We sell goods-to-person picking stations, and the job customers struggle to staff is taking single items out of a tote and dropping them into order cartons. I want our own piece-picking robot arm for it, with whatever it stands on, about 100 a year. Vision, control cabinet, conveyors and guarding are separate jobs. Rating: 7 kg at the tool face, tool included, and 911 mm reach to the wrist centre. Items weigh up to 1.5 kg and measure up to 50 x 110 x 150 mm. They stand packed side by side, and some lean. Aim for 400 picks an hour.

The tote is 550 x 370 mm and 320 deep, centred 620 mm in front of the arm's axis. Cartons are up to 260 mm tall, with their middles up to 865 mm from that axis. There are four carton places, two on each side, centred about 650 mm out. Each needs a firm border so a full-height carton can't be pushed sideways off its place, yet it must then leave freely. Everything has to fit on 2.1 x 2.6 m of station deck and weigh under 210 kg. Keep a tunnel 650 wide and 300 high free under the robot, front to back, because station wiring runs there. Supplies come up from it behind the arm.

The tool face is ISO 9409-1-31.5-4-M5, and the arm's foot takes four M10 on a 160 mm square, so arms can be swapped. You get 200 V, 500 W on average, plus 24 V at up to 20 A for auxiliaries, and air at 6 bar. If power or air fails, no part of the robot may sink. It's a dry hall, full of cardboard dust. Build cost should stay near €20,000 without the cabinet. We have a normal machine-building shop with machining, sheet metal, welding and assembly, plus regular suppliers for castings, mouldings, printed parts, electronics and finishing.

---

**What the tote and cartons ask for**

The items stand side by side, so fingers have no gap to enter. I pick from above by suction. A four-axis arm keeps its tool plumb and can't square up to a leaning item, so the arm gets six axes.

The tool must reach into a 320 mm deep tote. Its cup ends 500 mm from the wrist centre. To carry a 150 mm item over a 260 mm carton, the wrist must rise to 260 + 150 + 500 = 910 mm above the deck. At 865 mm out, the shoulder axis is 815 mm away, because it stands 50 mm ahead of the main axis.

The links are 440 mm and √(420² + 35²) = 421 mm, which gives 861 mm from the shoulder and 911 mm from the main axis. With the foot on the deck the shoulder would be 330 mm up and the wrist 1,000 mm away, out of reach. With the foot 400 mm up, the distance is 835 mm.

**A stand with a tunnel under it**

A pedestal would block the tunnel, so the arm stands on a welded bridge of two arches joined by two long beams. The arches are 70 x 70 x 3 mm S235 tube. If one tube took the shoulder's whole 350 N m peak, it would see 350,000 / 16,400 = 21 MPa, and about three times that at the edge of a hole. Fatigue in the welds isn't in that sum and has yet to be calculated.

A 6 mm wall on arches and beams would add about 32 kg and take the estimated 186 kg over the mass limit. The mounting plate is 20 mm steel, ground to 19.6 mm under the foot.

**Six drives**

Each axis has a servo motor with a spring brake, and a strain wave reducer. Rated torque is at most motor torque x ratio x 0.75. The needs below rest on estimated link masses, with the 7 kg centred 230 mm beyond the wrist centre.

- J1 turns about the vertical, so weight asks no torque of it. At about 14 kg m² stretched out, its 200 N m peak gives 14 rad/s².
- J2 needs about 150 N m to hold the stretched arm. It has 1.8 x 120 x 0.75 = 162 N m.
- J3 needs about 60 N m and has 75 N m.
- J4 and J5 need 7 x 9.81 x 0.23 = 16 N m and have 16.6 N m.
- J6 has 9 N m. An item on the side cup asks for about 1 N m.

The housed reducer of J1 peaks at 216 N m, too little to lift and accelerate at J2. J2 therefore uses a bare high-torque gear set, with the cast link as its housing, and J3 follows the same layout in a smaller size.

Both joints are forks. The right cheek holds reducer and belt. The left holds a hollow trunnion with a 51 mm bore, through which the cables pass. An outside cable bundle would be cheaper, but it would catch on totes.

A C45 carrier stands round each flexspline and carries the right-hand bearing. Its neck is only 2.25 mm thick, hence steel. One input shaft design serves both joints. Its seal track is induction hardened and ground.

Eight M8 screws at 37 N m clamp J2's output with about 23 kN each. Friction then holds 8 x 23,000 x 0.15 x 0.02 = 550 N m against 350 N m. Bare heads would press the casting with about 335 MPa. Hardened 15 mm washers bring that to about 205 MPa. How much preload the casting keeps under them must be worked out.

The J5 and J6 motors sit back in the forearm. J6 is driven by a belt, a cross shaft and mitre gears, which keeps its motor off the wrist.

**Castings and covers at 100 a year**

The cost aim decides here. Milled from solid, the upper arm needs a block of about 30 kg, for a link that weighs some 7.4 kg with its drives. Die casting needs costly tools for seven shapes. I choose A356 sand castings with 1.5° draft and about 2 mm of stock on machined faces. Aluminium also keeps the moving mass, and so the power, down.

The nine covers have seven shapes, so moulds would never pay. They are sintered in PA12 with walls of mostly 2.5 mm. Foam gaskets or silicone under them, and lip seals or sealed bearings at the joints, are there to keep the dust out.

**Vacuum close to the cup**

With the ejector on the bridge, the suction line would be about 2 m long. On the elbow the hose is 655 mm, with a third of the volume to empty at each pick. The price is a sheet-metal hood that limits J3 to 110° backward.

The tool has two 40 mm cups, 61 mm apart. At 75 kPa one cup holds about 87 N, against 15 N for the heaviest item. The side cup has its own valve, opened for wide items. Each cup gives 20 mm against a spring. The hose ends on a swivel held still by the wrist, so J6 can't wind it up.

**Borders that let cartons go**

Each carton place gets a folded 3 mm steel frame with side gussets, and with lips 36 mm deep at the front and on the lift's side. Without the second lip a carton could slide under the rim until it met the lift, about 110 mm on. The gussets reach down to 125 mm above the deck, so a fixed frame would trap a 260 mm carton. Raised by 150 mm, they clear it by 15 mm.

An air cylinder would be simpler, but it sinks when air fails. I buy ball screw axes with brakes, rated 300 N for a load of about 90 N. That leaves out the frame's 790 mm overhang: the axis's moment rating and the frame's give under a push are still to be checked. Their posts stand at the frames' ends. On the outer sides they would make the layout more than 2,200 mm wide with their leads, over the limit.

**Cables and air**

The harness runs inside the arm from one 72-contact connector. Wires lie loose across the joints, so that each twists by itself. The encoder pairs see about 1,130° per metre at J1 and are rated for 1,200°. That 6% margin needs a twisting test. An outside conduit, 1,350 mm long, brings air and valve signals to the hood.

**Assembly and service**

The bridge is welded and coated first, then the lifts are built beside it and the base goes on. The J1 drive is built on its deck and lowered into the base. Turret, upper arm, elbow, forearm and wrist follow, with the harness threaded upward. The tool is leak-tested on the bench.

The J1 motor comes out downward through a hatch. Two cross screws and a strap release the tool once its hose and lead are off. The filter bowl unscrews by hand.

**Check against the brief**

The speed limit at the J1 crash post falls to the control cabinet's job. It must be set before the arm is released.

- **Reach 911 mm:** met. Cartons at 865 mm and the tote's far corners are within the links' reach.
- **Payload 7 kg:** met on estimated masses with the load's centre at the tool face, where J2 needs about 150 - 7 x 9.81 x 0.15 = 140 N m of its 162. Not shown with it 230 mm from the wrist centre and 130 mm from J6's axis: J2 has 8% in hand there, J4 and J5 5% without the wrist's own weight, and J6 1%. The links must be weighed and these sums redone.
- **Items of 1.5 kg:** met for the arm, on estimated masses. With the tool level, J5 carries about 13.5 N m of its 16.6. The cups' grip on creased or leaky card is to be tested.
- **400 picks an hour:** to be tested. The planned moves take about 7 s of the 9 s allowed, before any waiting for vision.
- **Cartons held:** met in size on all four sides at 260 mm. The lips at the front and on the lift's side catch a full-height carton by 260 - 239 = 21 mm, and the 105 mm gaps beside the lift's lip are narrower than the 170 mm carton I drew. Cartons under 239 mm can slip below both lips.
- **Cartons free to leave:** met at 260 mm, with 15 mm to spare.
- **Deck space:** met, about 1,860 x 2,350 mm with the lift leads.
- **Tunnel:** met, about 750 mm wide between the feet and 340 mm high across the 650 mm asked. The arm's supplies come up behind it; the lifts' leads come up at their posts, so they must be rerouted or the buyer asked.
- **Mass under 210 kg:** met on estimate. Adding up the pieces gives about 186 kg, which the specification carries.
- **Tool face and foot pattern:** met, four M5 on a 31.5 mm circle and four M10 on a 160 mm square.
- **200 V and 24 V supplies:** met. The lifts take all the 24 V, 4 x 5 = 20 A, so the cabinet must feed brakes and tool from the 200 V.
- **500 W average:** to be tested. The six motors are rated 2,100 W together.
- **Nothing sinks:** met at J2 once the brakes have closed; the small drop until then is to be tested. J2's brake holds 2.4 x 120 = 288 N m against 150, and the other axes and lifts have brakes too, whose holding torque needs the same sum.
- **Dust:** to be tested.
- **€20,000:** not costed; quotes are needed before release. Sand castings, sintered covers and laser-cut sheet serve it.

Weak spots I accept once the controller bars the poses below and limits J1's speed, and the crash post has passed its test:

- The controller must bar some poses. Leaning back at J1 = 0, the upper arm meets the control box at about 72°, and with J1 turned to the side it would hit the bridge at J2's forward end.
- The conduit follows all of J1 and J3 only while the upper arm leans between 60° back and 85° forward.
- The suction hose bends and twists too tightly for long life at the ends of J4 and J5, so the arm shouldn't work there.
- The J1 crash post should absorb about 300 J, which needs a test. At the 370°/s that the drive could reach, a crash at full reach would bring about 250 J with the load at the tool face, but about 300 J with its centre 230 mm beyond the wrist centre. That would leave no margin. If the motor still pushed at its peak, 200 N m / 67 mm = 3 kN of the 13 kN at which the post bends, the post would even have to absorb 300 x 13 / (13 - 3) = 390 J. I therefore rate J1 at 250°/s, and a safety-rated limit in its amplifier must hold it there. That cuts the 390 J to 390 x (250/370)² = 178 J; the planned moves turn J1 far slower than that.
- Large sheets need their edges brushed by hand.

design.py (build123d, millimetres) builds the pieces and their assembly, and ends with product, the parts list, where each made piece names the folder of its shop programs. Its other words: bodies: what moves as one, the first standing still; joins: how the copies of a body hold; joints: a tree, each at 0 in the pose drawn; stops: copies that meet at the end of a range; couples: gears, screws, belts and cables; springs: their two ends; order: each copy with the way it comes from, and how far; show: about six seconds of the product at work; stands: false if it is held, hung or bolted down; mounted: what a wall, door or bench holds; in_place: wound, tied or threaded where it sits; yearly: how many are made in a year; spec: the ratings, loads, sizes and flows of such a product; drives: what moves each axis; tools: tool points with their payload; harnesses: wires and cables with their ends, holds and runs, cut to length; tolerances: datums, sizes and fits that matter, by piece. Part 1 of 8:

FILE: design.py
"""Piece-picking robot: a six-axis arm of 911 mm reach and 7 kg payload, with vacuum hood and suction tool, on a welded bridge.

Each link is drawn in its own frame: X forward, Y to the arm's left, Z up. J2, J3 and J5 are forks: the right cheek
carries reducer and belt, the left cheek a hollow trunnion with the second bearing.
"""
import functools
import math
from bisect import bisect
from collections import namedtuple
from itertools import accumulate

from build123d import *


# ---- axes, and the pose at rest
MOUNT_Z = 400  # the arm's foot above the station's deck
J2_X, J2_Z, UPPER_ARM, J4_Z, FOREARM, FLANGE_X = 50, 330, 440, 35, 420, 80
J2_POSE, J3_POSE, J5_POSE = -15, 45, 60  # forward and down count as positive
LEFT, RIGHT = 1, -1

# ---- shop sizes
STOCK, FINISH_STOCK, DRAFT, COVER_WALL, LEAD_IN, RAMP = 2, 0.2, 1.5, 2.5, 0.5, 20
GASKET_SHEET, GASKET = 1.5, 1  # closed-cell foam, and what a cover leaves of it
PILOT_PLAY, TIGHT = 0.03, 0.012  # the play comes off every spigot; a pressed hub has its interference
SEAT_GRIP, JOURNAL_GRIP = 0.01, 0.006  # of a bearing's outer ring (N7) and inner ring (k5)
JOURNAL_PLAY, SEAT_SHIM = 0.01, 0.5  # under a ring that is pushed on by hand (h5); shims under flanges are chosen from 0.3 to 0.7
RELIEF = (1.1, 0.2)  # wide, deep, where a ground seat meets its shoulder
KEY, KEY_SUNK = (4, 12), 2.5  # parallel key DIN 6885 A: wide and high, long; the depth of its seat
PITCH = {3: 0.5, 4: 0.7, 5: 0.8, 6: 1, 8: 1.25, 10: 1.5, 12: 1.75}
G18, G14, G12 = 9.728, 13.157, 20.955  # pipe threads of ISO 228
PITCH |= {G18: 0.907, G14: 1.337, G12: 1.814}
TAP_DRILL = {3: 2.5, 4: 3.3, 5: 4.2, 6: 5, 8: 6.8, 10: 8.5, 12: 10.2, G18: 8.8, G14: 11.8, G12: 19}
CLEAR = {3: 3.4, 4: 4.5, 5: 5.5, 6: 6.6, 8: 9, 10: 11}
CLINCH_HOLE = 5.4  # for an M4 self-clinching nut
BEARINGS = {688: (8, 16, 5), 608: (8, 22, 7), 6001: (12, 28, 8), 6804: (20, 32, 7), 6805: (25, 37, 7), 6807: (35, 47, 7), 6812: (60, 78, 10),
            6814: (70, 90, 10), 6818: (90, 115, 13)}
SEAT = {number: d - SEAT_GRIP for number, (_, d, _) in BEARINGS.items()}
JOURNAL = {number: bore + JOURNAL_GRIP for number, (bore, _, _) in BEARINGS.items()}

# ---- reducers, motors and belts
Bolts = namedtuple("Bolts", "circle count size start", defaults=[0])
Reducer = namedtuple("Reducer", "d length pilot case output_d output shaft bore")
J1_GEAR = Reducer(112, 40, 42, Bolts(100, 12, 5, 15), 80, Bolts(62, 12, 6, 15), 35, 28)
GearSet = namedtuple("GearSet", "d length wide teeth pilot case boss bore output bearing seal flange")  # cup component sets of sizes 32 and 25; flange: of the bearing holder
J2_GEAR = GearSet(110, 44, 16.5, 81.3, 84, Bolts(100, 12, 5, 15), 52, 26, Bolts(40, 8, 8), 6818, (90, 110, 6), 5)
J3_GEAR = GearSet(85, 37, 12.5, 63.5, 66, Bolts(75, 12, 4, 15), 40, 20, Bolts(30, 8, 6, 22.5), 6814, (70, 85, 6), 4)
SET_PILOT, CUP_BOSS, HUB, HUB_BORE, TAIL_Z, SEAL_ROOM, WEB = 2.5, 3, (3, 21), 11, 25.5, 7, 8  # along a set from its cheek; WEB: of cheeks and barrels
GREASE_ROOM, SEAL_LEDGE = 8, (1.5, 1.7)  # from a barrel's web to its drive bearing; wide and high, the ledge on which the grease seal stops
J2_WASHER, J3_WASHER = (8.4, 15, 1.6), (6.4, 11, 1.6)  # ISO 7092, hardened, between the output screws' heads and the cast webs
J4_GEAR = Reducer(70, 28, 32, Bolts(62, 6, 4), 52, Bolts(42, 8, 4, 22.5), 25, 20)
J5_GEAR = Reducer(62, 19, 24, Bolts(54, 6, 3), 42, Bolts(32, 6, 4), 8, 0)
J6_GEAR = Reducer(54, 36, 50, Bolts(45, 6, 3), 38, Bolts(30, 6, 3), 8, 0)
J6_SEAT_X, J6_NECK, J6_CASE_ANGLES = 36, (28, 12), (0, 45, 135, 180, 225, 315)  # its gear set lies inside the wrist's nose; the neck holds the input bearing
J5_OUTPUT_ANGLES, J6_OUTPUT_ANGLES = (45, 90, 135, 225, 270, 315), (76, 104, 166, 194, 256, 284)
OUTPUT_PROUD, OUTPUT_SEAT = 4, 2.5  # an output flange stands out of its case, and sits in a recess of the link
PULLEY_WEB, WIDE_WEB = 7.5, 13.5  # the length of a pulley's bore, for 10 and 16 mm belts
Motor = namedtuple("Motor", "side corners length pilot bolts shaft shoulder web plugs", defaults=[PULLEY_WEB, "rear"])
J1_MOTOR = Motor(58, 70, 90, 36, Bolts(60, 4, 5), 10, 10, WIDE_WEB, "side")
J2_MOTOR = Motor(58, 70, 105, 36, Bolts(60, 4, 5), 10, 10, WIDE_WEB)
J3_MOTOR = Motor(58, 70, 84, 36, Bolts(60, 4, 5), 10, 10, WIDE_WEB)
J4_MOTOR = Motor(42, 52, 78, 24, Bolts(44, 4, 3), 6, 8.5)
WRIST_MOTOR = Motor(42, 52, 64, 24, Bolts(44, 4, 3), 6, 8.5)  # at J6 its plugs lie open under the right forearm cover
J5_MOTOR = WRIST_MOTOR._replace(plugs="leads")  # its leads are plugged under that cover too
Profile = namedtuple("Profile", "width root tip web")
T5, AT5 = Profile(10, 2.64, 1.8, PULLEY_WEB), Profile(16, 3.6, 2.5, WIDE_WEB)
Belt = namedtuple("Belt", "driven driver centres length profile", defaults=[T5])
# At peak torque J1 to J3 pull with 209, 204 and 110 N; at 3000 rpm the teeth in mesh bear 250, 340 and 340 N.
J1_BELT, J2_BELT, J3_BELT = Belt(32, 20, 43.96, 220, AT5), Belt(36, 24, 107.07, 365, AT5), Belt(30, 24, 194.94, 525, AT5)
J5_BELT, J6_BELT = Belt(20, 16, 99.95, 290), Belt(16, 20, 147.47, 385)
BELT_PITCH = 5
J4_PAIR = namedtuple("Pair", "driven driver centres")(41, 34, 37.5)  # spur gears of module 1, shut in with grease: nothing in the elbow needs tensioning
BELT_LEAN = 7.5  # the J2 and J3 motors lie so many degrees behind the plumb line from their axes

# ---- base
FOOT, FOOT_HIGH, FOOT_HOLES, FOOT_DOWELS = 190, 16, 160, [(55, 85), (-55, -85)]
NECK_R, BASE_HIGH, BOX_BACK, BOX_HALF, BOX_HIGH = 83, 158, -108, 66, 150
DECK_D, DECK_Z, DECK_RIM, J1_GEAR_Z = 154, 122, 8, 134
DECK_SCREWS = (69, range(45, 360, 45))  # radius, angles
DECK_DOWEL, NECK_SEAL = 157.5, (160, 3)  # its angle; across, deep
J1_POSTS, J1_BRIDGE = [(16, -35), (52, -35), (52, 35), (16, 35)], (46, 12, 25)
STOP_R, STOP_ANGLE, STOP_POST, STOP_BLADE = 67, 67.5, (18, 28, 48), (8.4, 18.5)  # across, sunk, high; thick, high
STOP_PIN, STOP_PIN_SUNK, PIN_GRIP, POST_GRIP, STOP_FLOOR = (14, 45), 29.5, 0.02, 0.035, 6  # across, long
J1_PLATE_OUTLINE = [(55, -35, 6), (66, -20, 7.5), (66, 20, 7.5), (55, 35, 6), (14.5, 35, 6), (-2, 0, -21), (14.5, -35, 6)]
LEDGE_WINDOW_R, LEDGE_WINDOW_HALF = 78.5, 42.5  # left as cast, so it stands well clear of the motor plate
HATCH_X, HATCH, HATCH_RIM, EARTH_AT = 41, (76, 96), 14, (-38, 30)  # the J1 motor comes out downward
OUTER_EARTH_AT = (103, 85.3, 66)  # the screw for the station's earth strap: angle, radius, height
PANEL_Z, PANEL_SHEET, PANEL, PANEL_WINDOW = 78, 4, (116, 128), (92, 104)
PANEL_SCREWS = [(u, v) for u in (-52, 52) for v in (-54, 0, 54)]

# ---- turret; rows are (along, rear, front, half width, fullness at the rear, fullness in front)
TURRET_ROWS = [(157, -83, 83, 82, 2, 2), (180, -83, 88, 92, 2, 2.6), (204, -82, 94, 102, 2, 3.4), (226, -79, 98, 104, 2, 3.9),
               (258, -60, 103, 104, 2.3, 4.6), (294, -28, 109, 103, 3.2, 5.5), (329, -10, 110, 100, 5, 6)]
TURRET_WALL, BOSS_HALF, BOSS_EDGE, CAP_FACE, CAP_LUG, BELT_COVER_FROM = 5.5, 114, 9, 105, 3, 173  # the round bosses of J2; the left one ends in a cap
TURRET_FLOOR, TURRET_SCREW_Z, TUB_RIM, TUB = 186, 180, 224, (-52, 73)  # the floor is 12 thick on the J1 output and 14.5 round it
SADDLE_SCREWS, SEALANT = [(x, y) for x in (-65, 80) for y in (-30, 30)], 1
Fork = namedtuple("Fork", "x z radius gap floor face gear belt")
J2_FORK = Fork(J2_X, J2_Z, 62, 61, 69, {RIGHT: 76, LEFT: CAP_FACE}, J2_GEAR, J2_BELT)
J3_FORK = Fork(0, UPPER_ARM, 52, 49, 57, {RIGHT: 76, LEFT: 76}, J3_GEAR, J3_BELT)
MOTOR_POD_R, RIM, ARM_COVER, SIDE_SCREWS_U = 49, 5.5, 25, 180
PLATE_SCREWS, TRUNNION_SCREWS = Bolts(72, 4, 4, 45), Bolts(73, 6, 4, 30)
INPUT_BEARING_Z, INPUT_SEAL, INPUT_SEAL_Z, HOLDER_RING_Z = -2, (14, 24, 5), -10, -4  # from the cheek's floor outward
TRUNNION_FLANGE, TRUNNION_SEAL, CABLE_WINDOW = 81, (65, 80, 6), 44

# ---- upper arm
ARM_ROWS = [(0, -52, 24, 54, 4, 5), (60, -58, 26, 56, 4, 6), (135, -62, 26, 57, 4, 6), (190, -72, 32, 61, 4, 5),
            (240, -81, 35, 71, 4, 4), (290, -78, 34, 71, 4, 4), (345, -54, 24, 66, 4, 4)]
ARM_ROOM = [(30, -50, 18, 50, 4, 5), (60, -53, 17, 51, 4, 6), (135, -57, 16, 52, 4, 6), (190, -67, 19, 55, 4, 5),
            (240, -75, 24, 60, 4, 4), (285, -73, 24, 60, 4, 4), (316, -63, 12, 58, 4, 4)]
CROTCH_Z, J3_BACK = 322, -213  # the arm folds over backward to this angle, its elbow lying in a scoop between the cheeks
SCOOP, SCOOP_WALL = [(40, 78, 3), (200, 30, 3), (200, 108.7, 3), (84, 106.7, 5), (69, 111.5, -5), (40, 103.5, 3)], 4.5  # in the folded elbow's frame
FLUTE_R, FLUTE_DEEP = 100, 5
STRAPS_Z = (95, 185)

# ---- elbow; rows are (along, bottom, top, half width, fullness below, fullness above)
ELBOW_ROWS = [(-59, -12, 73, 42, 4, 4), (-25, -36, 94, 44, 4, 4), (10, -44, 103, 45, 4, 4), (50, -38, 103, 45, 4, 4),
              (100, -18, 103, 46, 4, 4), (165, -15, 103, 46, 4, 4)]
ELBOW_BACK, ELBOW_FRONT, J4_GEAR_X, NOSE_FRONT = -54, 160, 170, 194
NOSE_SCREWS, NOSE_DOWELS = [(u, v) for u in (-33, 33) for v in (-33, 52)], [(-18, -42), (18, -42)]  # about the J4 axis
CASE_HIGH, CASE_FLOOR, CASE_SEAL = 28, 6, (25, 32, 4)  # the J4 gear case; u runs from the J4 axis toward the motor
CASE_SCREWS, CASE_DOWELS = [(u, v) for u in (-15.5, 39) for v in (-27, 27)], [(14, -27.5), (14, 27.5)]
CASE_OUTLINE = [(-15.5, -27, 5), (39, -27, 5), (53, -15.5, 7.5), (53, 15.5, 7.5), (39, 27, 5), (-15.5, 27, 5), (-21.5, 12, 5), (-21.5, -12, 5)]
CASE_ROOM, CASE_BLOCK = [(0, 0, 23), (52.5, -15, 4.5), (52.5, 15, 4.5)], (-28, 62, -35, 35)
REAR_SCREWS = [(-34, 18), (34, 18), (32, 54), (-32, 54)]
TRAY_Z, TRAY_SHEET, TRAY_SCREWS = 110, 3, [(x, y) for x in (20, 95) for y in (-22, 22)]

# ---- forearm and wrist, about the wrist centre
FORE_OUTLINE = [(0, 0, 42), (-185, 24, 18), (-185, -24, 18)]
FORE_FACE, FORE_FLOOR, FORE_GAP, FORE_CROTCH, FORE_COVER, COLLAR_R = 35, 30, 28, -70, 18, 44
FORE_SCREWS = [(x, way * 37.5, way * 90) for x in (-182, -124, -52) for way in (1, -1)]
WRIST_PLATE_SCREWS = [(u, v) for u in (-9, 9) for v in (-29, 29)]
J5_FLANGE_SCREWS, WRIST_TRUNNION_SCREWS = Bolts(70, 8, 3), Bolts(56, 6, 3)
WRIST_R, WRIST_HALF, WRIST_NOSE, STRAP_SCREWS = 38, 27, 50, [(31, -6), (31, 6)]
MITRE_TEETH, MITRE_BACK, SHIM = 20, 21, 0.3  # module 1, run in grease; shims behind the cross shaft's gear and under the J6 reducer set the mesh
TOOL_FLANGE = Bolts(31.5, 4, 5, 45)  # ISO 9409-1-31.5-4-M5, with pilots of 20 and 40 and a pin hole of 5
COVER_LUG, STRAP_FLAT, FORE_TOP, EE_SOCKET_X, AIR_PORT_X = 5, 28.5, 42, -182, -145

# ---- urethane buffers, met within a degree past each end of J2 and J3; each stands square to the face that meets it
Buffer = namedtuple("Buffer", "x z angle d high across")
Strip = namedtuple("Strip", "x z angle wide high long")
J2_FRONT, J2_REAR = Strip(89.2, 217, 34.4, 12, 6, 100), Buffer(-69, 217, 107, 20, 25, (-11, 11))
J3_FRONT, J3_REAR, BUFFER_STUD = Buffer(14, 307.5, 20, 20, 15, (0,)), Strip(-64, 265.25, -90 - J3_BACK, 12, 8, 50), (6, 8)

# ---- cable ways
Sleeve = namedtuple("Sleeve", "bore d seat wall length collar grip")
J1_SLEEVE, J4_SLEEVE, SLEEVE_COLLAR = Sleeve(22, 26, 28, 12, 85, 40, 8), Sleeve(15.5, 18.5, 32, 7, 76, 35, 0), 2
J2_BRACKET, J3_BRACKET, BASE_BRACKET, J2_WINDOW = (47, -12), (95, -16), (-22, -45), (104, 9)
BASE_BRACKET_Z, SHOULDER_POST, SHOULDER_POST_D, ELBOW_BRACKET = 8, 9, 23, (0, 27)
J1_BUNDLE, J2_BUNDLE, J3_BUNDLE, J4_BUNDLE = 9.8, 9.2, 8, 6.2
TIE_X, TIE_Z = 10.5, 15  # where a bundle lies on its bracket

# ---- connector plate
SOCKET_V, BATTERY_V, PANEL_EARTH_AT, LUG = 28, -27, (-39.5, -2), 0.8  # the earth lugs lie on bare metal
SOCKET_SCREWS = [(u, SOCKET_V + v) for u in (-51.5, 51.5) for v in (-16, 16)]  # heavy-duty housing, size 16B
BATTERY_SCREWS, BATTERY_LEADS = [(-40, BATTERY_V), (40, BATTERY_V)], (0, BATTERY_V + 19)
BOARD, BOARD_HOLES, BOARD_POST = (76, 36), [(u, v) for u in (-33, 33) for v in (-13, 13)], 8
ENCODER_BOARD_V = -32

# ---- hood, in the elbow's frame
HOOD_HALF, HOOD_SHEET, HOOD_AT, HOOD_SLOPE = 95, 1.5, (166, 0, 201), 6  # the top's front corners, from which it rises to the rear
HOOD_LONG, HOOD_NOSE, HOOD_TAIL, HOOD_EAVES, HOOD_SEAM = 276, 43, 30, 2.5, 0.5  # the eaves cover the facets' bends
HOOD_SLIT = 36  # the sides' bends end so far behind the front corners, so that the nose clears the punch
HOOD_HEM = [(114, 107), (-99, 107), (-112, 126)]
NOSE_DEEP, NOSE_MOUTH, TAIL_NOTCH = 88, {LEFT: 26, RIGHT: 49}, (39, 82, 42)  # the mouth passes filter and bowl, the notch (from, to, high) the conduit
J3_HOODED = -110  # with the hood on, J3 goes back to this angle
HOOD_WINDOW, HOOD_SCREWS = (-63, 20, 118, 188), [(-92, 124), (80, 124)]
VACUUM_Z, HOSE_BRACKET_X, GLAND, TRAY_REAR = 168, 204, (58, 151), -93
BOWL_AT, BOWL_THREAD = (0, -24, 30.5), 34  # on the filter's right side, in the hood's mouth
EJECTOR_FEET, MANIFOLD_AT, VALVE_BOARD_AT = [(x, y) for x in (-10, 33) for y in (-31, 31)], (96, 25, 170), (-55, -62)
MANIFOLD, MANIFOLD_SCREWS, VALVES_U = (80, 36, 22), [(-33, -10), (33, -10)], (-13, 13)
VALVE_LUGS, VALVE_WAYS, VALVE_SEAT = [(-7, -14), (7, 14)], [(0, -5), (0, 5)], (8.2, 1.15)  # a valve's screws, its ports and their O-ring seats

# ---- tool, along z from the flange; x points to the arm, y to its left
SWIVEL_D, SWIVEL_FROM, SWIVEL_TO, PORT_Z, SENSOR_Z, STRAP_Z = 62, 16, 78, 51, 54, 32
SWIVEL_NECK, ARM_FLAT, ARM_FLANGE, ARM_SCREWS, ARM_SEAT = (46, 25), 24, 6, [(-15, 0), (15, 0), (0, -15)], (15.2, 1.15)  # the neck: across, up to
HOSE_END, HOSE_SLANT, HOSE_TURN = (6, -93, 88), 42, -30  # where the hose enters its cuff; from the tool's axis, and about it
CUFF_LONG, CUFF_INSERT, ARM_BOSS, ARM_DUCT, ARM_CORNER, ARM_WEB = 22, (24, 12), (30, 26), (18, 10), (38, -60), 4  # insert and boss: across, long; duct: across, bore
ADAPTER_D, ADAPTER_TO, ADAPTER_SEAT, CROSS_SCREW_Z, CROSS_SCREW_R = 46, 14, 8.5, 7, 19
SWIVEL_SEAL, VACUUM_ROOM = (20, 28, 4), (25, 28, 66)  # across, from, to
SKIRT_TO, SKIRT_SEAL, VALVE_FLAT, SIDE_WAY = 86, (40, 47, 4), 27, 4.5  # the side cup's own channel
GUIDE_D, GUIDE_TO, SHAFT_TO, SPRING_SEAT, SLIDE_TRAVEL, BUSH_LONG, COLLAR_LONG = 44, 222, 104, 130, 20, 34, 8
SHAFT_SEAT, SHAFT_END, SHAFT_BORE, SIDE_HOLES, SET_SCREW_Z, SET_SCREW_FLAT = 96, 19, 11, (42, 54), 91.5, 9
SET_SCREW_ANGLES = (90, 180)
KEY_Z, KEY_IN, KEYWAY, BUSH_D = 194, 1.7, (3.7, 2), 26
BUSH_FLANGE, ROD_SEAL, ROD_SEAL_Z = (34, 8), (20, 28, 4), 2
SPRING_D, SPRING_WIRE, SPRING_COILS, SPRING_FREE = 23, 1.8, 8, 76  # it presses with 31 N, as the vacuum draws the slide in with 24 N
TUBE_D, CUP_SEAT, CUP_LONG, CUP_D = 20, 372, 48, 40
CUP_BARB = (17, 15, 18)  # across, from, to; it catches in a groove of the cup
STEM_D, STEM_FLAT, STEM_Y, STEM_FROM, STEM_BLOCK, STEM_STRAIGHT, STEM_SLANT, STEM_BEND, STEM_R = 12, 17.5, 33, 130, 36, 96, 70, 19, 48
STEM_SCREWS = [(u, v) for u in (-10.5, 10.5) for v in (-9, 9)]
SIDE_SPRING_D, SIDE_SPRING_WIRE, SIDE_SPRING_COILS, SIDE_SPRING_FREE, SIDE_SPRING = 19, 1.2, 6, 54, 36  # it presses with 10 to 20 N
STEM_TOP, STEM_BUSH, STEM_COLLAR_D = STEM_FROM - COLLAR_LONG, (14, 10), 20
STEM_SPRING_Z = STEM_FROM + STEM_BLOCK + SIDE_SPRING
SIDE_CUP_Y = STEM_Y + STEM_SLANT * math.sin(math.radians(STEM_BEND)) + 2 * STEM_R * (1 - math.cos(math.radians(STEM_BEND)))
CUP_HOLDER, STEM_SEAT, BRANCH_Z, BRANCH_FLAT, HOLDER_PORT = 46, 14, 112, 21, 20
STEM_PINS = (STEM_SPRING_Z + COLLAR_LONG / 2, STEM_TOP + COLLAR_LONG / 2, CUP_SEAT - CUP_HOLDER + STEM_SEAT / 2)

# ---- bridge and what stands on it, in the station's frame
BRIDGE_TOP, BRIDGE_TUBE, BRIDGE_WALL, LEG_X, BEAM_X, HAUNCH, ARCH_Y = 460, 70, 3, 420, 273, 24, (-145, 1070)
BEAM_HOLES, BEAM_PORT, DECK_HOLE, SHELF_EDGE = (210, 245), 137, (52, 790), 366
HAUNCH_RIB, BEAM_END_HOLE, FRAME_CORNER_HOLE = (78, 54, 18, 6), 22, (6, 18)  # long at root and tip, deep, thick; from the end; across, from the edges
LONG_BEAM, WELL, FOOT_PLATE, MOUNT_PLATE, MOUNT_GROUND, DECK_STEP, DECK_SHEET = (100, 80), 180, 10, 20, 19.6, 760, 5
BOX_X, BOX_Y, BOX_TOP, BOX_SKIRT, BOX_SHEET, BOX_FLOOR = (-225, 10), (160, 655), 722, 105, 1.5, 619
STAND_X, STAND_Y = (-150, -20), (250, 640)
STAND_FEET = [(x, y) for x in (STAND_X[0] - 16, STAND_X[1] + 16) for y in (STAND_Y[0] + 30, STAND_Y[1] - 30)]
BOX_SCREWS = [(x, y) for x in (STAND_X[0] + 20, STAND_X[1] - 20) for y in (STAND_Y[0] + 30, STAND_Y[1] - 30)]
SKIRT_SCREWS, FLOOR_WINDOW = [(y, BOX_FLOOR + 16) for y in (BOX_Y[0] + 60, BOX_Y[1] - 60)], (-116, -54, 330, 596)
Unit = namedtuple("Unit", "at size")
SUPPLY, IO_MODULE = Unit((-176, 290), (76, 130, 48)), Unit((-176, 520), (76, 150, 42))  # in the yellow box
WALL_GLANDS, WALL_GLAND = {"mains": (455, 545), "bus": (495, 520), "valves": (535, 545), "switch": (580, 530)}, 12.2  # y, z; the holes
RAIL_X, RAIL_Y, RAIL_HIGH, RAIL_SCREWS, REGULATOR_Y, SHUT_OFF_Y, AIR_Z = 172, (540, 820), 125, [(150, 620), (150, 735)], 570, 700, 505
DISTRIBUTOR_AT, DISTRIBUTOR, DISTRIBUTOR_PORTS = (80, 262), (76, 40, 54), [(-14, 36), (14, 36)]
DISTRIBUTOR_SCREWS = [(DISTRIBUTOR_AT[0] + x, DISTRIBUTOR_AT[1]) for x in (-30, 30)]
ANCHOR_AT, ANCHOR_TURN, ANCHOR_RISE, ANCHOR_EYE, ANCHOR_SCREWS = (142, 410), -12, 45, 54, [(-14, 26), (14, 26)]  # the conduit starts outward and upward
DUCT_X, DUCT_Y, DUCT_HIGH, DUCT_SLOTS, REAR_DECK_HOLE = 48, (335, 725), 60, (470, 565, 605), (162, 965)
DUCT_SCREWS = [(DUCT_X + 12, y) for y in (DUCT_Y[0] + 25, DUCT_Y[1] - 25)]

# ---- window frames and their lifts; y runs from a frame's free edge to its post
FRAME_X, FRAME_EDGES, FRAME_TOP, LIFT_STROKE = 653, (-45, -238), 275, 150  # the middle; the free edges of the rear and the front one
FRAME_WIDE, FRAME_LONG, FRAME_BACK, FRAME_RIM, FRAME_ARM, FRAME_LIP, FRAME_DEEP, FRAME_SHEET = 550, 650, 790, 34, 88, 36, 150, 3
FRAME_EAR, EAR_SCREW, EAR_ROWS = 34, 17, (24, 52, 125)  # from a frame's side; from its top
FRAME_SCREWS = [(way * (FRAME_WIDE / 2 - EAR_SCREW), FRAME_DEEP / 2 - v) for way in (-1, 1) for v in EAR_ROWS]
CARRIER_SHEET, CARRIER_Z, CARRIAGE, CARRIAGE_SCREWS = 10, FRAME_TOP - FRAME_DEEP / 2, (80, 110, 15), [(x, z) for x in (-28, 28) for z in (-40, 40)]
AXIS_DEEP, AXIS_FROM, AXIS_SCREWS, AXIS_HEAD = 60, 100, [(x, z) for x in (-28, 28) for z in (120, 325)], (110, 150, 40)  # below its head
POST_WIDE, POST_TOP, POST_SHEET, POST_FOOT, POST_CAP, POST_Y = 360, 469, 4, 8, 3, FRAME_BACK + CARRIER_SHEET + AXIS_DEEP
LIFT_COVER, LIFT_SLOT, COVER_POST, COVER_POSTS = (230, 50), (12, 290), 80, [(x, z) for x in (-155, 155) for z in (50, 445)]  # its raised middle: wide, deep
CARTON, CARTONS, SMALL_CARTON, SMALL_CARTON_AT = (170, 250, 260), [(806, 312), (-660, 310)], (170, 250, 210), (741, -415)
TOTE, TOTE_Y, ITEM = (550, 370, 320), -620, (50, 110, 150)

# ---- materials and finishes
CAST_ALU, BAR_ALU, HARD_ALU, SHEET_ALU = "aluminium A356", "aluminium 6061-T6", "aluminium 7075-T6", "aluminium 5052-H32"
MILD_STEEL, SHAFT_STEEL, BRASS, BRONZE = "mild steel S235", "steel C45", "brass C360", "phosphor bronze"
TOUGH_STEEL, STAINLESS = "structural steel S355", "stainless steel 304"
NYLON, ACETAL, FOAM, ACRYLIC, LAMINATE = "PA12", "acetal (POM)", "foam", "acrylic", "FR4"
YELLOW, DARK_GREY, WHITE, LIGHT_GREY, GREY = "#dcc414 paint", "#3a3b3d paint", "#f4f4f2 paint", "#d6d3cc paint", "#77787a paint"
SLATE, AMBER, BLUE = "#4b4d4e paint", "#cdb41c plastic", "#2b4fb4 plastic"

# ---- nets on the boards' connectors, from pin 1 on
ENCODER_SUPPLY = ["+5V_ENC", "GND", "BACKUP"]
PAIR_NETS = {n: [f"J{n}_DATA_A", f"J{n}_DATA_B", "SCREEN"] for n in range(1, 7)}
ENCODER_GROUPS = {"J1": (1, 2), "J4": (3, 4, 5, 6)}  # the axes on each of the board's two encoder sockets
ENCODER_NETS = {ref: [net for n in axes for net in ENCODER_SUPPLY + PAIR_NETS[n]] for ref, axes in ENCODER_GROUPS.items()}
CONTROLLER_NETS = ["+5V", "GND", *(net for nets in PAIR_NETS.values() for net in nets)]
CELL_NETS, VALVE_NETS = ["CELLS", "GND"], ["+24V", "0V", "SUCK", "BLOW"]


# ======================================================================== outlines and lofts
def polar(r, angle, about=(0, 0)):
    return about[0] + r * math.cos(math.radians(angle)), about[1] + r * math.sin(math.radians(angle))


def circle_of(bolts, about=(0, 0), turn=0):
    return [polar(bolts.circle / 2, bolts.start + turn + 360 * k / bolts.count, about) for k in range(bolts.count)]


def corners(u0, u1, v0, v1, r):
    """The four corner circles of a rounded rectangle."""
    return [(u1 - r, v0 + r, r), (u1 - r, v1 - r, r), (u0 + r, v1 - r, r), (u0 + r, v0 + r, r)]


def band(circles, grow=0):
    """The outline that runs anticlockwise round circles (u, v, r), like a belt; a negative r is a hollow corner."""
    circles = [(u, v, r + grow) for u, v, r in circles]
    if len(circles) == 1:
        return Pos(*circles[0][:2]) * Wire.make_circle(circles[0][2])
    pairs = list(zip(circles, circles[1:] + circles[:1]))
    out = [math.degrees(math.atan2(b[1] - a[1], b[0] - a[0]) - math.acos((a[2] - b[2]) / math.dist(a[:2], b[:2]))) for a, b in pairs]
    edges = []
    for k, (a, b) in enumerate(pairs):
        wrap = (out[k] - out[k - 1]) % 360 - 360 * (a[2] < 0)
        edges.append(Edge.make_three_point_arc(*(polar(a[2], out[k - 1] + wrap * f, a) for f in (0, 0.5, 1))))
        edges.append(Edge.make_line(polar(a[2], out[k], a), polar(b[2], out[k], b)))
    return Wire(edges)


def area(circles, grow=0):
    return Face(band(circles, grow))


def prism(plane, face, low, high):
    return Solid.extrude(plane.offset(low) * face, plane.z_dir * (high - low))


def stack(plane, circles, levels, ruled=True):
    """A loft of one outline, grown or shrunk at each (height, grow)."""
    return Solid.make_loft([plane.offset(h) * band(circles, grow) for h, grow in levels], ruled)


def taper(length):
    return length * math.tan(math.radians(DRAFT))


def pod(plane, circles, half):
    """An outline drawn out to both sides of the parting, with draft."""
    return stack(plane, circles, [(-half, 0), (0, taper(half)), (half, 0)])


def spun(points, plane=Plane.XY):
    """A solid of revolution about the plane's normal, from (radius, height) corners."""
    return plane * Solid.revolve(Face(Wire.make_polygon([(r, 0, h) for r, h in points])), 360, Axis.Z)


def rod(d, low, high, plane=Plane.XY, at=(0, 0)):
    return plane * (Pos(*at, low) * Solid.make_cylinder(d / 2, high - low))


def ring(inner, outer, low, high):
    return spun([(inner / 2, low), (outer / 2, low), (outer / 2, high), (inner / 2, high)])


def section(plane, along, u0, u1, half, n0, n1):
    """A full, rounded section from u0 to u1, symmetric about the parting (v = 0), from which both halves lean in."""
    mid, reach, lean = (u0 + u1) / 2, (u1 - u0) / 2, taper(half)
    fine = []
    for k in range(401):
        c, s, n = math.cos(k * math.pi / 400), abs(math.sin(k * math.pi / 400)) * (k < 400), n1 if k < 200 else n0
        fine.append(Vector(mid + (reach - lean * s ** (2 / n) * (n > 2)) * math.copysign(abs(c) ** (2 / n), c), half * s ** (2 / n), along))
    run = [0, *accumulate((b - a).length for a, b in zip(fine, fine[1:]))]
    spots = [(bisect(run, s := run[-1] * k / 12) - 1, s) for k in range(1, 12)]
    points = [fine[0], *(fine[i] + (fine[i + 1] - fine[i]) * ((s - run[i]) / (run[i + 1] - run[i])) for i, s in spots), fine[-1]]
    ways = [Vector(-lean, way * half, 0).normalized() * (run[-1] / 12) for way in (1, -1)]
    edge = Edge.make_spline(points, ways, parameters=list(range(13)), scale=False)
    return plane * Wire([edge, edge.mirror(Plane.XZ)])


def row_at(rows, along, wall=0):
    """The section at any place, on curves that pass through the rows without overshoot; less a wall all round."""
    rates = [[(v - u) / (b[0] - a[0]) for u, v in zip(a, b)] for a, b in zip(rows, rows[1:])]
    slopes = [rates[0], *([2 * p * q / (p + q) if p * q > 0 else 0 for p, q in zip(a, b)] for a, b in zip(rates, rates[1:])), rates[-1]]
    k = min(bisect([r[0] for r in rows], along), len(rows) - 1) - 1
    h = rows[k + 1][0] - rows[k][0]
    t = (along - rows[k][0]) / h
    r = [(1 + 2 * t) * (1 - t) ** 2 * a + t * (1 - t) ** 2 * h * p + t * t * (3 - 2 * t) * b + t * t * (t - 1) * h * q
         for a, b, p, q in zip(rows[k], rows[k + 1], slopes[k], slopes[k + 1])]
    return along, r[1] + wall, r[2] - wall, r[3] - wall, r[4], r[5]


def flowing(rows, plane=Plane.XY, wall=0, count=14):
    """A smooth loft along the plane's normal, through sections at even steps."""
    return Solid.make_loft([section(plane, *row_at(rows, rows[0][0] + (rows[-1][0] - rows[0][0]) * i / (count - 1), wall)) for i in range(count)])


def facing(origin, normal, x_dir=None):
    return Plane(origin, x_dir or ((0, 1, 0) if abs(normal[0]) > 0.9 else (1, 0, 0)), normal)


def flipped(plane):
    return Plane(plane.origin, plane.x_dir, -plane.z_dir)


def cheek(fork, side, y):
    """The plane that faces out of a fork's side at y, with its origin on the axis and its x toward the motor."""
    down = polar(1, 270 - BELT_LEAN)
    return Plane((fork.x, side * y, fork.z), (down[0], 0, down[1]), (0, side, 0))


def flank(side, y):
    """The plane that faces out of a link's side at y, with its origin on the link's own axis and its x to the rear."""
    return Plane((0, side * y, 0), (-1, 0, 0), (0, side, 0))


def top(z):
    return Plane.XY.offset(z)


def under(z):
    return flipped(top(z))


def seat_of(stop):
    x, z = polar(1, stop.angle)
    return Plane((stop.x, 0, stop.z), (0, 1, 0), (x, 0, z))


def studs_of(stop):
    return [(y, 0) for y in stop.across]


def pad_of(stop, rim=1.5):
    return area([(y, 0, stop.d / 2 + rim) for y in stop.across])


# ======================================================================== machined features
# Each cuts the part that is being built, below the given plane, and is listed for the machinist.
Cut = namedtuple("Cut", "kind name plane where size depth above through", defaults=[0, False])
CUTS, _open = {}, []


def piece(make):
    """Builds a piece once, and keeps the list of its machined features in CUTS."""
    @functools.cache
    @functools.wraps(make)
    def built(*sizes):
        _open.append(CUTS.setdefault((make.__name__, *sizes), []))
        part = make(*sizes)
        _open.pop()
        return part
    return built


def _cut(cut, tools):
    _open[-1].append(cut)
    add(tools, mode=Mode.SUBTRACT, clean=False)


def _holes(cut, profile):
    tool = spun([(0, profile[0][1]), *profile] + [(0, profile[-1][1])] * (profile[-1][0] > 0))
    _cut(cut, [cut.plane * (Pos(*p) * tool) for p in cut.where])


def faced(name, plane, outline, above=STOCK + 1):
    _cut(Cut("face", name, plane, outline, 0, 0, above), [prism(plane, outline, 0, above)])


def milled(name, plane, outline, depth, cutter, above=0, through=False):
    _cut(Cut("pocket", name, plane, outline, cutter, depth, above, through), [prism(plane, outline, -depth, above)])


def recessed(name, plane, d, depth, points=((0, 0),), above=0, through=False):
    _holes(Cut("round", name, plane, points, d, depth, above, through), [(d / 2, above), (d / 2, -depth)])


def spot_faced(name, plane, d, depth, points):
    _holes(Cut("spot", name, plane, points, d, depth), [(d / 2, 0), (d / 2, -depth)])


def bored(name, plane, d, depth, points=((0, 0),), through=False):
    """A fine-bored seat with its lead-in."""
    _holes(Cut("seat", name, plane, points, d, depth, 0, through), [(d / 2 + LEAD_IN, 0), (d / 2, -LEAD_IN), (d / 2, -depth)])


def drilled(name, plane, d, depth, points, through=True):
    _holes(Cut("drill", name, plane, points, d, depth, 0, through), [(d / 2, 0), (d / 2, -depth)] + [(0, -depth - 0.18 * d)] * (not through))


def reamed(name, plane, d, depth, points, through=False):
    pilot = [(d / 2 - 0.1, -depth), (d / 2 - 0.1, -depth - 1), (0, -depth - 1 - 0.18 * (d - 0.2))]
    _holes(Cut("ream", name, plane, points, d, depth, 0, through), [(d / 2, 0), (d / 2, -depth)] + pilot * (not through))


def tapped(name, plane, size, depth, points, through=False):
    r, floor = TAP_DRILL[size] / 2, depth + 2 * PITCH[size]
    _holes(Cut("tap", name, plane, points, size, depth, 0, through), [(size / 2, 0), (size / 2, -depth)] + [(r, -depth), (r, -floor), (0, -floor - 0.36 * r)] * (not through))


def back_faced(name, plane, d, depth, hole):
    """A spot face on the far side of a wall, cut through its hole."""
    _cut(Cut("back", name, plane, hole, d, depth), [rod(d, -depth - 4, -depth, plane)])


def radial(angle, r, z):
    """The plane that looks out from the z axis; its x lies across that axis."""
    return Plane((*polar(r, angle), z), (*polar(1, angle + 90), 0), (*polar(1, angle), 0))


def zero_mark(point, normal):
    """One of two sight holes that lie side by side when their axis stands at zero; the encoder gives the rest"""
    drilled("zero mark", facing(point, normal).offset(1), 2, 2.5, [(0, 0)], through=False)


def stepped(start, steps, way):
    """The (radius, height) corners of diameters that follow each other, (d, up to). Every edge that stands out is chamfered;
    a step too low for that is a ramp, which a seal can climb."""
    def edge(rise):
        return (min(LEAD_IN, rise / 2),) * 2 if rise > 0.6 else (rise, rise / math.tan(math.radians(RAMP)))
    points, radii = [], [d / 2 for d, _ in steps]
    for k, (r, (_, end)) in enumerate(zip(radii, steps)):
        (low, before), (high, after) = (edge(way * (r - radii[j]) if 0 <= j < len(steps) else 2 * LEAD_IN) for j in (k - 1, k + 1))
        points += [(r - way * low, start), (r, start + before)] if low > 0 else [(r, start)]
        points += [(r, end - after), (r - way * high, end)] if high > 0 else [(r, end)]
        start = end
    return [p for k, p in enumerate(points) if not k or math.dist(p, points[k - 1]) > 1e-6]


def turned(start, outside, inside=(), grooves=()):
    """A turned body along z from start: steps (d, up to) outside and inside, and grooves (from d, to d, from z, to z)."""
    skin = stepped(start, outside, 1)
    bore = stepped(start, inside, -1) if inside else [(0, start), (0, outside[-1][1])]
    _open[-1].append(Cut("turn", "", Plane.XY, (skin, bore, grooves), 0, 0))
    add(spun(skin + bore[::-1]))
    for mouth, root, low, high in grooves:
        add(ring(min(mouth, root), max(mouth, root), low, high), mode=Mode.SUBTRACT)


Flap = namedtuple("Flap", "at toward width way outline flaps angle", defaults=[(), 90])  # folded on an edge: way 1 up, -1 down


def plate(outline, *holes):
    """A flat face less its holes, each a face or (diameter, points)."""
    cuts = [h for hole in holes for h in ([area([(*p[:2], hole[0] / 2)]) for p in hole[1]] if isinstance(hole, tuple) else [hole])]
    return outline.cut(*cuts).face() if cuts else outline


def polygon(*points):
    return Face(Wire.make_polygon(points))


def oblong(u0, u1, v0, v1):
    return polygon((u0, v0), (u1, v0), (u1, v1), (u0, v1))


def slot(at, d, travel=3):
    return area([(at[0] - travel / 2, at[1], d / 2), (at[0] + travel / 2, at[1], d / 2)])


def sheet(t, face, flaps=(), plane=Plane.XY):
    """Sheet metal that lies on the plane, with its flaps bent at a radius of one thickness."""
    def solids(face, flaps, place):
        yield place * Solid.extrude(face, (0, 0, t))
        for flap in flaps:
            root, centre = place * Pos(*flap.at) * Rot(0, 0, flap.toward - 90), 2 * t if flap.way > 0 else -t
            yield root * Solid.revolve(Plane.XZ * oblong(-flap.width / 2, flap.width / 2, 0, t), flap.angle, Axis((0, 0, centre), (flap.way, 0, 0)))
            yield from solids(flap.outline, flap.flaps, root * Pos(0, 0, centre) * Rot(flap.angle * flap.way, 0, 0) * Pos(0, 0, -centre))
    _open[-1].append(Cut("sheet", "", plane, (face, flaps), t, t))
    add(list(solids(face, flaps, plane.location)))


def box_tube(w, h, wall, length, start=0, end=0):
    """A length of hollow section along x; a mitre moves the cut along x with y."""
    outline, lean = corners(-w / 2, w / 2, -h / 2, h / 2, 2 * wall), [w * math.tan(math.radians(m)) for m in (start, end)]
    _open[-1].append(Cut("saw", "", Plane.XY, {"axis": "X", "section": {"type": "box", "w": w, "h": h, "wall": wall, "r": 2 * wall},
                                                "from": 0, "to": length, "start": {"mitre": start}, "end": {"mitre": end}}, 0, 0))
    add(prism(Plane.YZ, plate(area(outline), area(outline, -wall)), -w, length + w))
    add(prism(Plane.XY, polygon((-lean[0], -w), (length - lean[1], -w), (length + lean[1], w), (lean[0], w)), -h, h), mode=Mode.INTERSECT)


# ======================================================================== the links: sand castings
Casting = namedtuple("Casting", "skin rooms prints")  # the pattern is skin and prints; the cores are rooms and prints


@functools.cache
def as_cast(casting):
    with BuildPart() as raw:
        add(casting().skin)
        for core in (*casting().prints, *casting().rooms):
            add(core, mode=Mode.SUBTRACT, clean=False)
    return raw.part


def pod_outline(fork):
    return [(0, 0, fork.radius), (fork.belt.centres, 0, MOTOR_POD_R)]


def pod_screws(outline):
    """The screws (u, v, the way out) on the rim of a cheek: four for a round cap, six for a long cover."""
    if len(outline) == 1:
        return [(*polar(outline[0][2] - RIM, a), a) for a in range(45, 360, 90)]
    (_, _, r), (u, _, end) = outline
    side = min(u, SIDE_SCREWS_U)
    return [*((*polar(r - RIM, a), a) for a in (90, 180, 270)), (side, RIM - end, 270), (u + end - RIM, 0, 0), (side, end - RIM, 90)]


def lobed(outline, screws, rim, boss, corner):
    """The opening inside a rim that has a boss at each screw."""
    centres = area(outline, -rim - corner).cut(*(area([(u, v, boss + corner)]) for u, v, *_ in screws))
    return Face(centres.face().outer_wire().offset_2d(corner))


def cheek_opening(outline, stock=0):
    return lobed(outline, pod_screws(outline), RIM + stock, RIM + stock, 4.5)


def motor_window(fork, grow=0):
    lobes = area([(*polar(24, a, (fork.belt.centres, 0)), 14) for a in (0, 90, 180, 270)], grow)
    return (lobes & area([(fork.belt.centres, 0, J2_MOTOR.corners / 2 + 1.5)], grow)).face()


def cheek_cores(fork, side, outline):
    """The room in a cheek, and the print that carries its core."""
    plane, face = cheek(fork, side, 0), fork.face[side]
    return prism(plane, cheek_opening(outline, 1.5), fork.floor + STOCK, face + 8), stack(plane, outline, [(face + STOCK, -4), (face + 18, -6)])


def machine_fork(fork, outlines, bracket):
    """Both cheeks of a fork: pockets, and the seats of reducer, bearing holder, motor plate and trunnion."""
    wall = fork.floor - fork.gap
    for side, outline in outlines.items():
        face = cheek(fork, side, fork.face[side])
        milled("cheek pocket", face, cheek_opening(outline), fork.face[side] - fork.floor, 8)
        tapped("cover screws", face, 4, 9, [s[:2] for s in pod_screws(outline)])
    drive, idle = cheek(fork, RIGHT, fork.floor), cheek(fork, LEFT, fork.floor)
    bored("bearing holder seat", drive, fork.gear.pilot, wall + STOCK, through=True)
    back_faced("reducer face", drive, 2 * fork.radius + 4, wall, fork.gear.pilot)
    drilled("reducer screws", drive, CLEAR[fork.gear.case.size], wall, circle_of(fork.gear.case))
    screws = sorted(circle_of(PLATE_SCREWS, (fork.belt.centres, 0)))
    tapped("motor plate screws, upper", drive, 4, wall + STOCK, screws[:2], through=True)
    tapped("motor plate screws, lower", drive, 4, 6.5, screws[2:])
    bored("trunnion seat", idle, TRUNNION_SEAL[0], wall, through=True)
    tapped("trunnion screws", idle, 4, wall, circle_of(TRUNNION_SCREWS), through=True)
    tapped("cable bracket screw", idle, 4, wall, [bracket], through=True)


def open_fork(fork, places, floor, cutter):
    """The gap is milled from the front and the rear; it leaves stock on the reducer's face, which is cut from behind with its pilot."""
    front, middle, rear = places
    for way, x in ((1, front), (-1, rear)):
        walls = sorted((way * (FINISH_STOCK - fork.gap), way * fork.gap))
        milled("fork", facing((x, 0, 0), (way, 0, 0), (0, way, 0)), area(corners(*walls, floor, fork.z + fork.radius + 22, cutter / 2 + 1)), abs(x - middle), cutter)


def barrel(fork):
    half = fork.gap - 1 + STOCK
    return spun([(0, -half), (fork.radius - 1, -half), (fork.radius - 1 + taper(half), 0), (fork.radius - 1, half), (0, half)], facing((0, 0, 0), (0, 1, 0), (0, 0, 1)))


def barrel_cores(fork):
    """The reducer's room on the right of the web, the cables' room on its left, and their prints."""
    half, web, r, plane = fork.gap - 1, fork.gear.length - fork.gap, fork.radius - 6, flank(LEFT, 0)
    wide, narrow = BEARINGS[fork.gear.bearing][1] / 2 - STOCK, fork.gear.seal[1] / 2 - STOCK
    rooms = [spun([(0, -half - 6), (wide, -half - 6), (wide, web - GREASE_ROOM - 2 * STOCK), (narrow, web - GREASE_ROOM - STOCK), (narrow, web - SEAL_LEDGE[1] - STOCK),
                   (narrow - SEAL_LEDGE[0], web - STOCK), (0, web - STOCK)], plane),
             spun([(0, web + 10), (34, web + 10), (39, web + 5), (r, web + 5), (r, half - 8), (44, half - 8), (44, half - 21), (34, half - 21), (34, half + 6), (0, half + 6)]
                  if r > 50 else [(0, web + 10), (34, web + 10), (39, web + 5), (r, web + 5), (r, half - 21), (34, half - 21), (34, half + 6), (0, half + 6)], plane)]
    prints = [stack(flank(side, 0), [(0, 0, d / 2)], [(half + STOCK, 2), (half + 22, 0.5)]) for side, d in ((RIGHT, fork.gear.d), (LEFT, 70))]
    return rooms, prints


def machine_barrel(fork):
    """The end of a link that turns in a fork: a bearing and a seal on each side of the web that the flexspline drives."""
    half, gear = fork.gap - 1, fork.gear
    web = fork.gap - gear.length
    for side in (LEFT, RIGHT):
        faced("barrel end", flank(side, half), area([(0, 0, fork.radius + 1)]))
    _, d, wide = BEARINGS[gear.bearing]
    recessed("reducer room", flank(RIGHT, half), d + 1, half - web - GREASE_ROOM - wide)
    bored("drive bearing seat", flank(RIGHT, web + GREASE_ROOM + wide), SEAT[gear.bearing], wide)
    bored("drive seal seat", flank(RIGHT, web + GREASE_ROOM), gear.seal[1], GREASE_ROOM - SEAL_LEDGE[1])
    recessed("face for the flexspline", flank(RIGHT, web + SEAL_LEDGE[1]), gear.seal[1] - 2 * SEAL_LEDGE[0], SEAL_LEDGE[1])
    bored("output seat", flank(RIGHT, web), gear.bore, WEB + STOCK, through=True)
    drilled("output screws", flank(RIGHT, web), CLEAR[gear.output.size], WEB + STOCK, circle_of(gear.output))
    recessed("way in for the output screws", flank(LEFT, half), 72, half + web - WEB)
    bored("seal seat", flank(LEFT, half), TRUNNION_SEAL[1], SEAL_ROOM - LEAD_IN)
    bored("bearing seat", flank(LEFT, half - SEAL_ROOM + LEAD_IN), SEAT[6812], BEARINGS[6812][2] + LEAD_IN)

@functools.cache
def base_casting():
    box = corners(BOX_BACK - STOCK, -20, -BOX_HALF, BOX_HALF, 8)
    with BuildPart() as skin:
        add(stack(Plane.XY, corners(-FOOT / 2, FOOT / 2, -FOOT / 2, FOOT / 2, 15), [(-STOCK, 0), (FOOT_HIGH, -0.5), (FOOT_HIGH + STOCK, -2.5)]))
        add(spun([(0, 4), (NECK_R + 8, 4), (NECK_R + 8, FOOT_HIGH + 1), (NECK_R + 4.5, FOOT_HIGH + 4), (NECK_R + 3, FOOT_HIGH + 9), (NECK_R, BASE_HIGH + STOCK), (0, BASE_HIGH + STOCK)]))
        add(stack(Plane.XY, box, [(-STOCK, 3), (BOX_HIGH - 4, 0), (BOX_HIGH - 1, -1.2), (BOX_HIGH, -4)]))
    with BuildPart() as room:
        add(spun([(0, 5), (77, 5), (81, 9), (79.5, DECK_Z - 26), (62, DECK_Z - 15), (62, DECK_Z + STOCK), (DECK_D / 2 - STOCK, DECK_Z + STOCK), (DECK_D / 2 - STOCK, BASE_HIGH + 8), (0, BASE_HIGH + 8)]))
        add(prism(Plane.XY, area(corners(BOX_BACK + 9, -30, -BOX_HALF + 4, BOX_HALF - 4, 5)), 6, DECK_Z - 16))
        add(prism(Plane.XY, (area(corners(BOX_BACK + 9, -30, -BOX_HALF + 4, BOX_HALF - 4, 5)) - area([(0, 0, NECK_R - 1)])).face(), DECK_Z - 16, BOX_HIGH - 5))
        add(prism(Plane.XY, (area(corners(20, 90, -LEDGE_WINDOW_HALF, LEDGE_WINDOW_HALF, 4)) & area([(0, 0, LEDGE_WINDOW_R)])).face(), DECK_Z - 30, DECK_Z + STOCK + 1))  # the motor passes the ledge here
        add([stack(Plane.XY, [(*p, 8)], [(4, 2), (z + STOCK, 0)]) for p, z in ((BASE_BRACKET, BASE_BRACKET_Z), (EARTH_AT, FOOT_HIGH))], mode=Mode.SUBTRACT)
        add(prism(Plane.XY, area([(*polar(r, STOP_ANGLE), STOP_POST[0] / 2 + 6) for r in (STOP_R, NECK_R)]), DECK_Z - STOP_POST[1] - STOP_FLOOR, DECK_Z + STOCK), mode=Mode.SUBTRACT)  # boss of the stop
    return Casting(skin.part, [room.part], [stack(Plane.XY, [(0, 0, DECK_D / 2)], [(BASE_HIGH + STOCK, 1), (BASE_HIGH + 50, -1)])])


PANEL_PLANE = facing((BOX_BACK, 0, PANEL_Z), (-1, 0, 0), (0, -1, 0))
FOOT_POINTS = [(x * FOOT_HOLES / 2, y * FOOT_HOLES / 2) for x in (-1, 1) for y in (-1, 1)]
DECK_POINTS = [polar(DECK_SCREWS[0], a) for a in DECK_SCREWS[1]]


@piece
def make_base():
    with BuildPart() as base:
        add(as_cast(base_casting))
        faced("sole", under(0), area(corners(-116, 98, -98, 98, 5)))
        faced("neck", top(BASE_HIGH), area([(0, 0, NECK_R + 2)]))
        bored("deck seat", top(BASE_HIGH), DECK_D, BASE_HIGH - DECK_Z)
        tapped("deck screws", top(DECK_Z), 6, 11, DECK_POINTS)
        reamed("deck dowel", top(DECK_Z), 6 - TIGHT, 8, [polar(DECK_SCREWS[0], DECK_DOWEL)])
        reamed("stop", top(DECK_Z), STOP_POST[0], STOP_POST[1], [polar(STOP_R, STOP_ANGLE)])
        drilled("drives a bent stop out", top(DECK_Z), 9, STOP_POST[1] + STOP_FLOOR, [polar(STOP_R, STOP_ANGLE)])
        recessed("seal seat", top(BASE_HIGH), *NECK_SEAL)
        hole, (u, v) = ((x, -y) for x, y in FOOT_DOWELS)
        reamed("foot dowel", under(0), 8 + PILOT_PLAY, 9, [hole])
        milled("slot for the second dowel", under(0), area([(*polar(way, math.degrees(math.atan2(v, u)), (u, v)), (8 + PILOT_PLAY) / 2) for way in (1, -1)]), 9, 6)
        zero_mark((0, -NECK_R, BASE_HIGH - 6), (0, -1, 0))
        tapped("outer earth screw", radial(*OUTER_EARTH_AT), 6, 6, [(0, 0)], through=True)
        drilled("foot bolts", under(0), CLEAR[10], FOOT_HIGH + STOCK, FOOT_POINTS)
        tapped("cable bracket and earth screw", under(0), 4, FOOT_HIGH, [(x, -y) for x, y in (BASE_BRACKET, EARTH_AT)], through=True)
        milled("way out for the J1 motor", under(0), area([c for c in J1_PLATE_OUTLINE if c[2] > 0], 0.5), 5, 12, through=True)
        spot_faced("faces under foot bolts and earth lug", top(FOOT_HIGH + STOCK), 21, STOCK, [*FOOT_POINTS, EARTH_AT])
        spot_faced("face under the cable bracket", top(BASE_BRACKET_Z + STOCK), 21, STOCK, [BASE_BRACKET])
        faced("connector face", PANEL_PLANE, area(corners(-72, 72, -82, 76, 2)), 6)
        milled("connector window", PANEL_PLANE, area(corners(-PANEL_WINDOW[0] / 2, PANEL_WINDOW[0] / 2, -PANEL_WINDOW[1] / 2, PANEL_WINDOW[1] / 2, 8)), 9, 12, through=True)
        tapped("connector plate screws", PANEL_PLANE, 4, 9, PANEL_SCREWS, through=True)
    return base.part


TURRET_PODS = {RIGHT: pod_outline(J2_FORK), LEFT: pod_outline(J2_FORK)[:1]}
J1_OUTPUT_Z = J1_GEAR_Z + J1_GEAR.length
BELT_SIDE = Plane.XZ.offset(J2_FORK.face[RIGHT])


def boss(low, high, wall=0):
    """A round boss of J2, from the middle of the turret outward, with its crown's edge rounded."""
    with BuildPart() as drum:
        add(rod(2 * (J2_FORK.radius - wall), low, high - wall))
        fillet(drum.edges().filter_by(GeomType.CIRCLE).sort_by(Axis.Z)[-1], BOSS_EDGE - wall)
    return drum.part


@functools.cache
def turret_body(wall=0):
    """Flares from the round neck up into the two bosses."""
    return flowing(TURRET_ROWS, wall=wall, count=16)
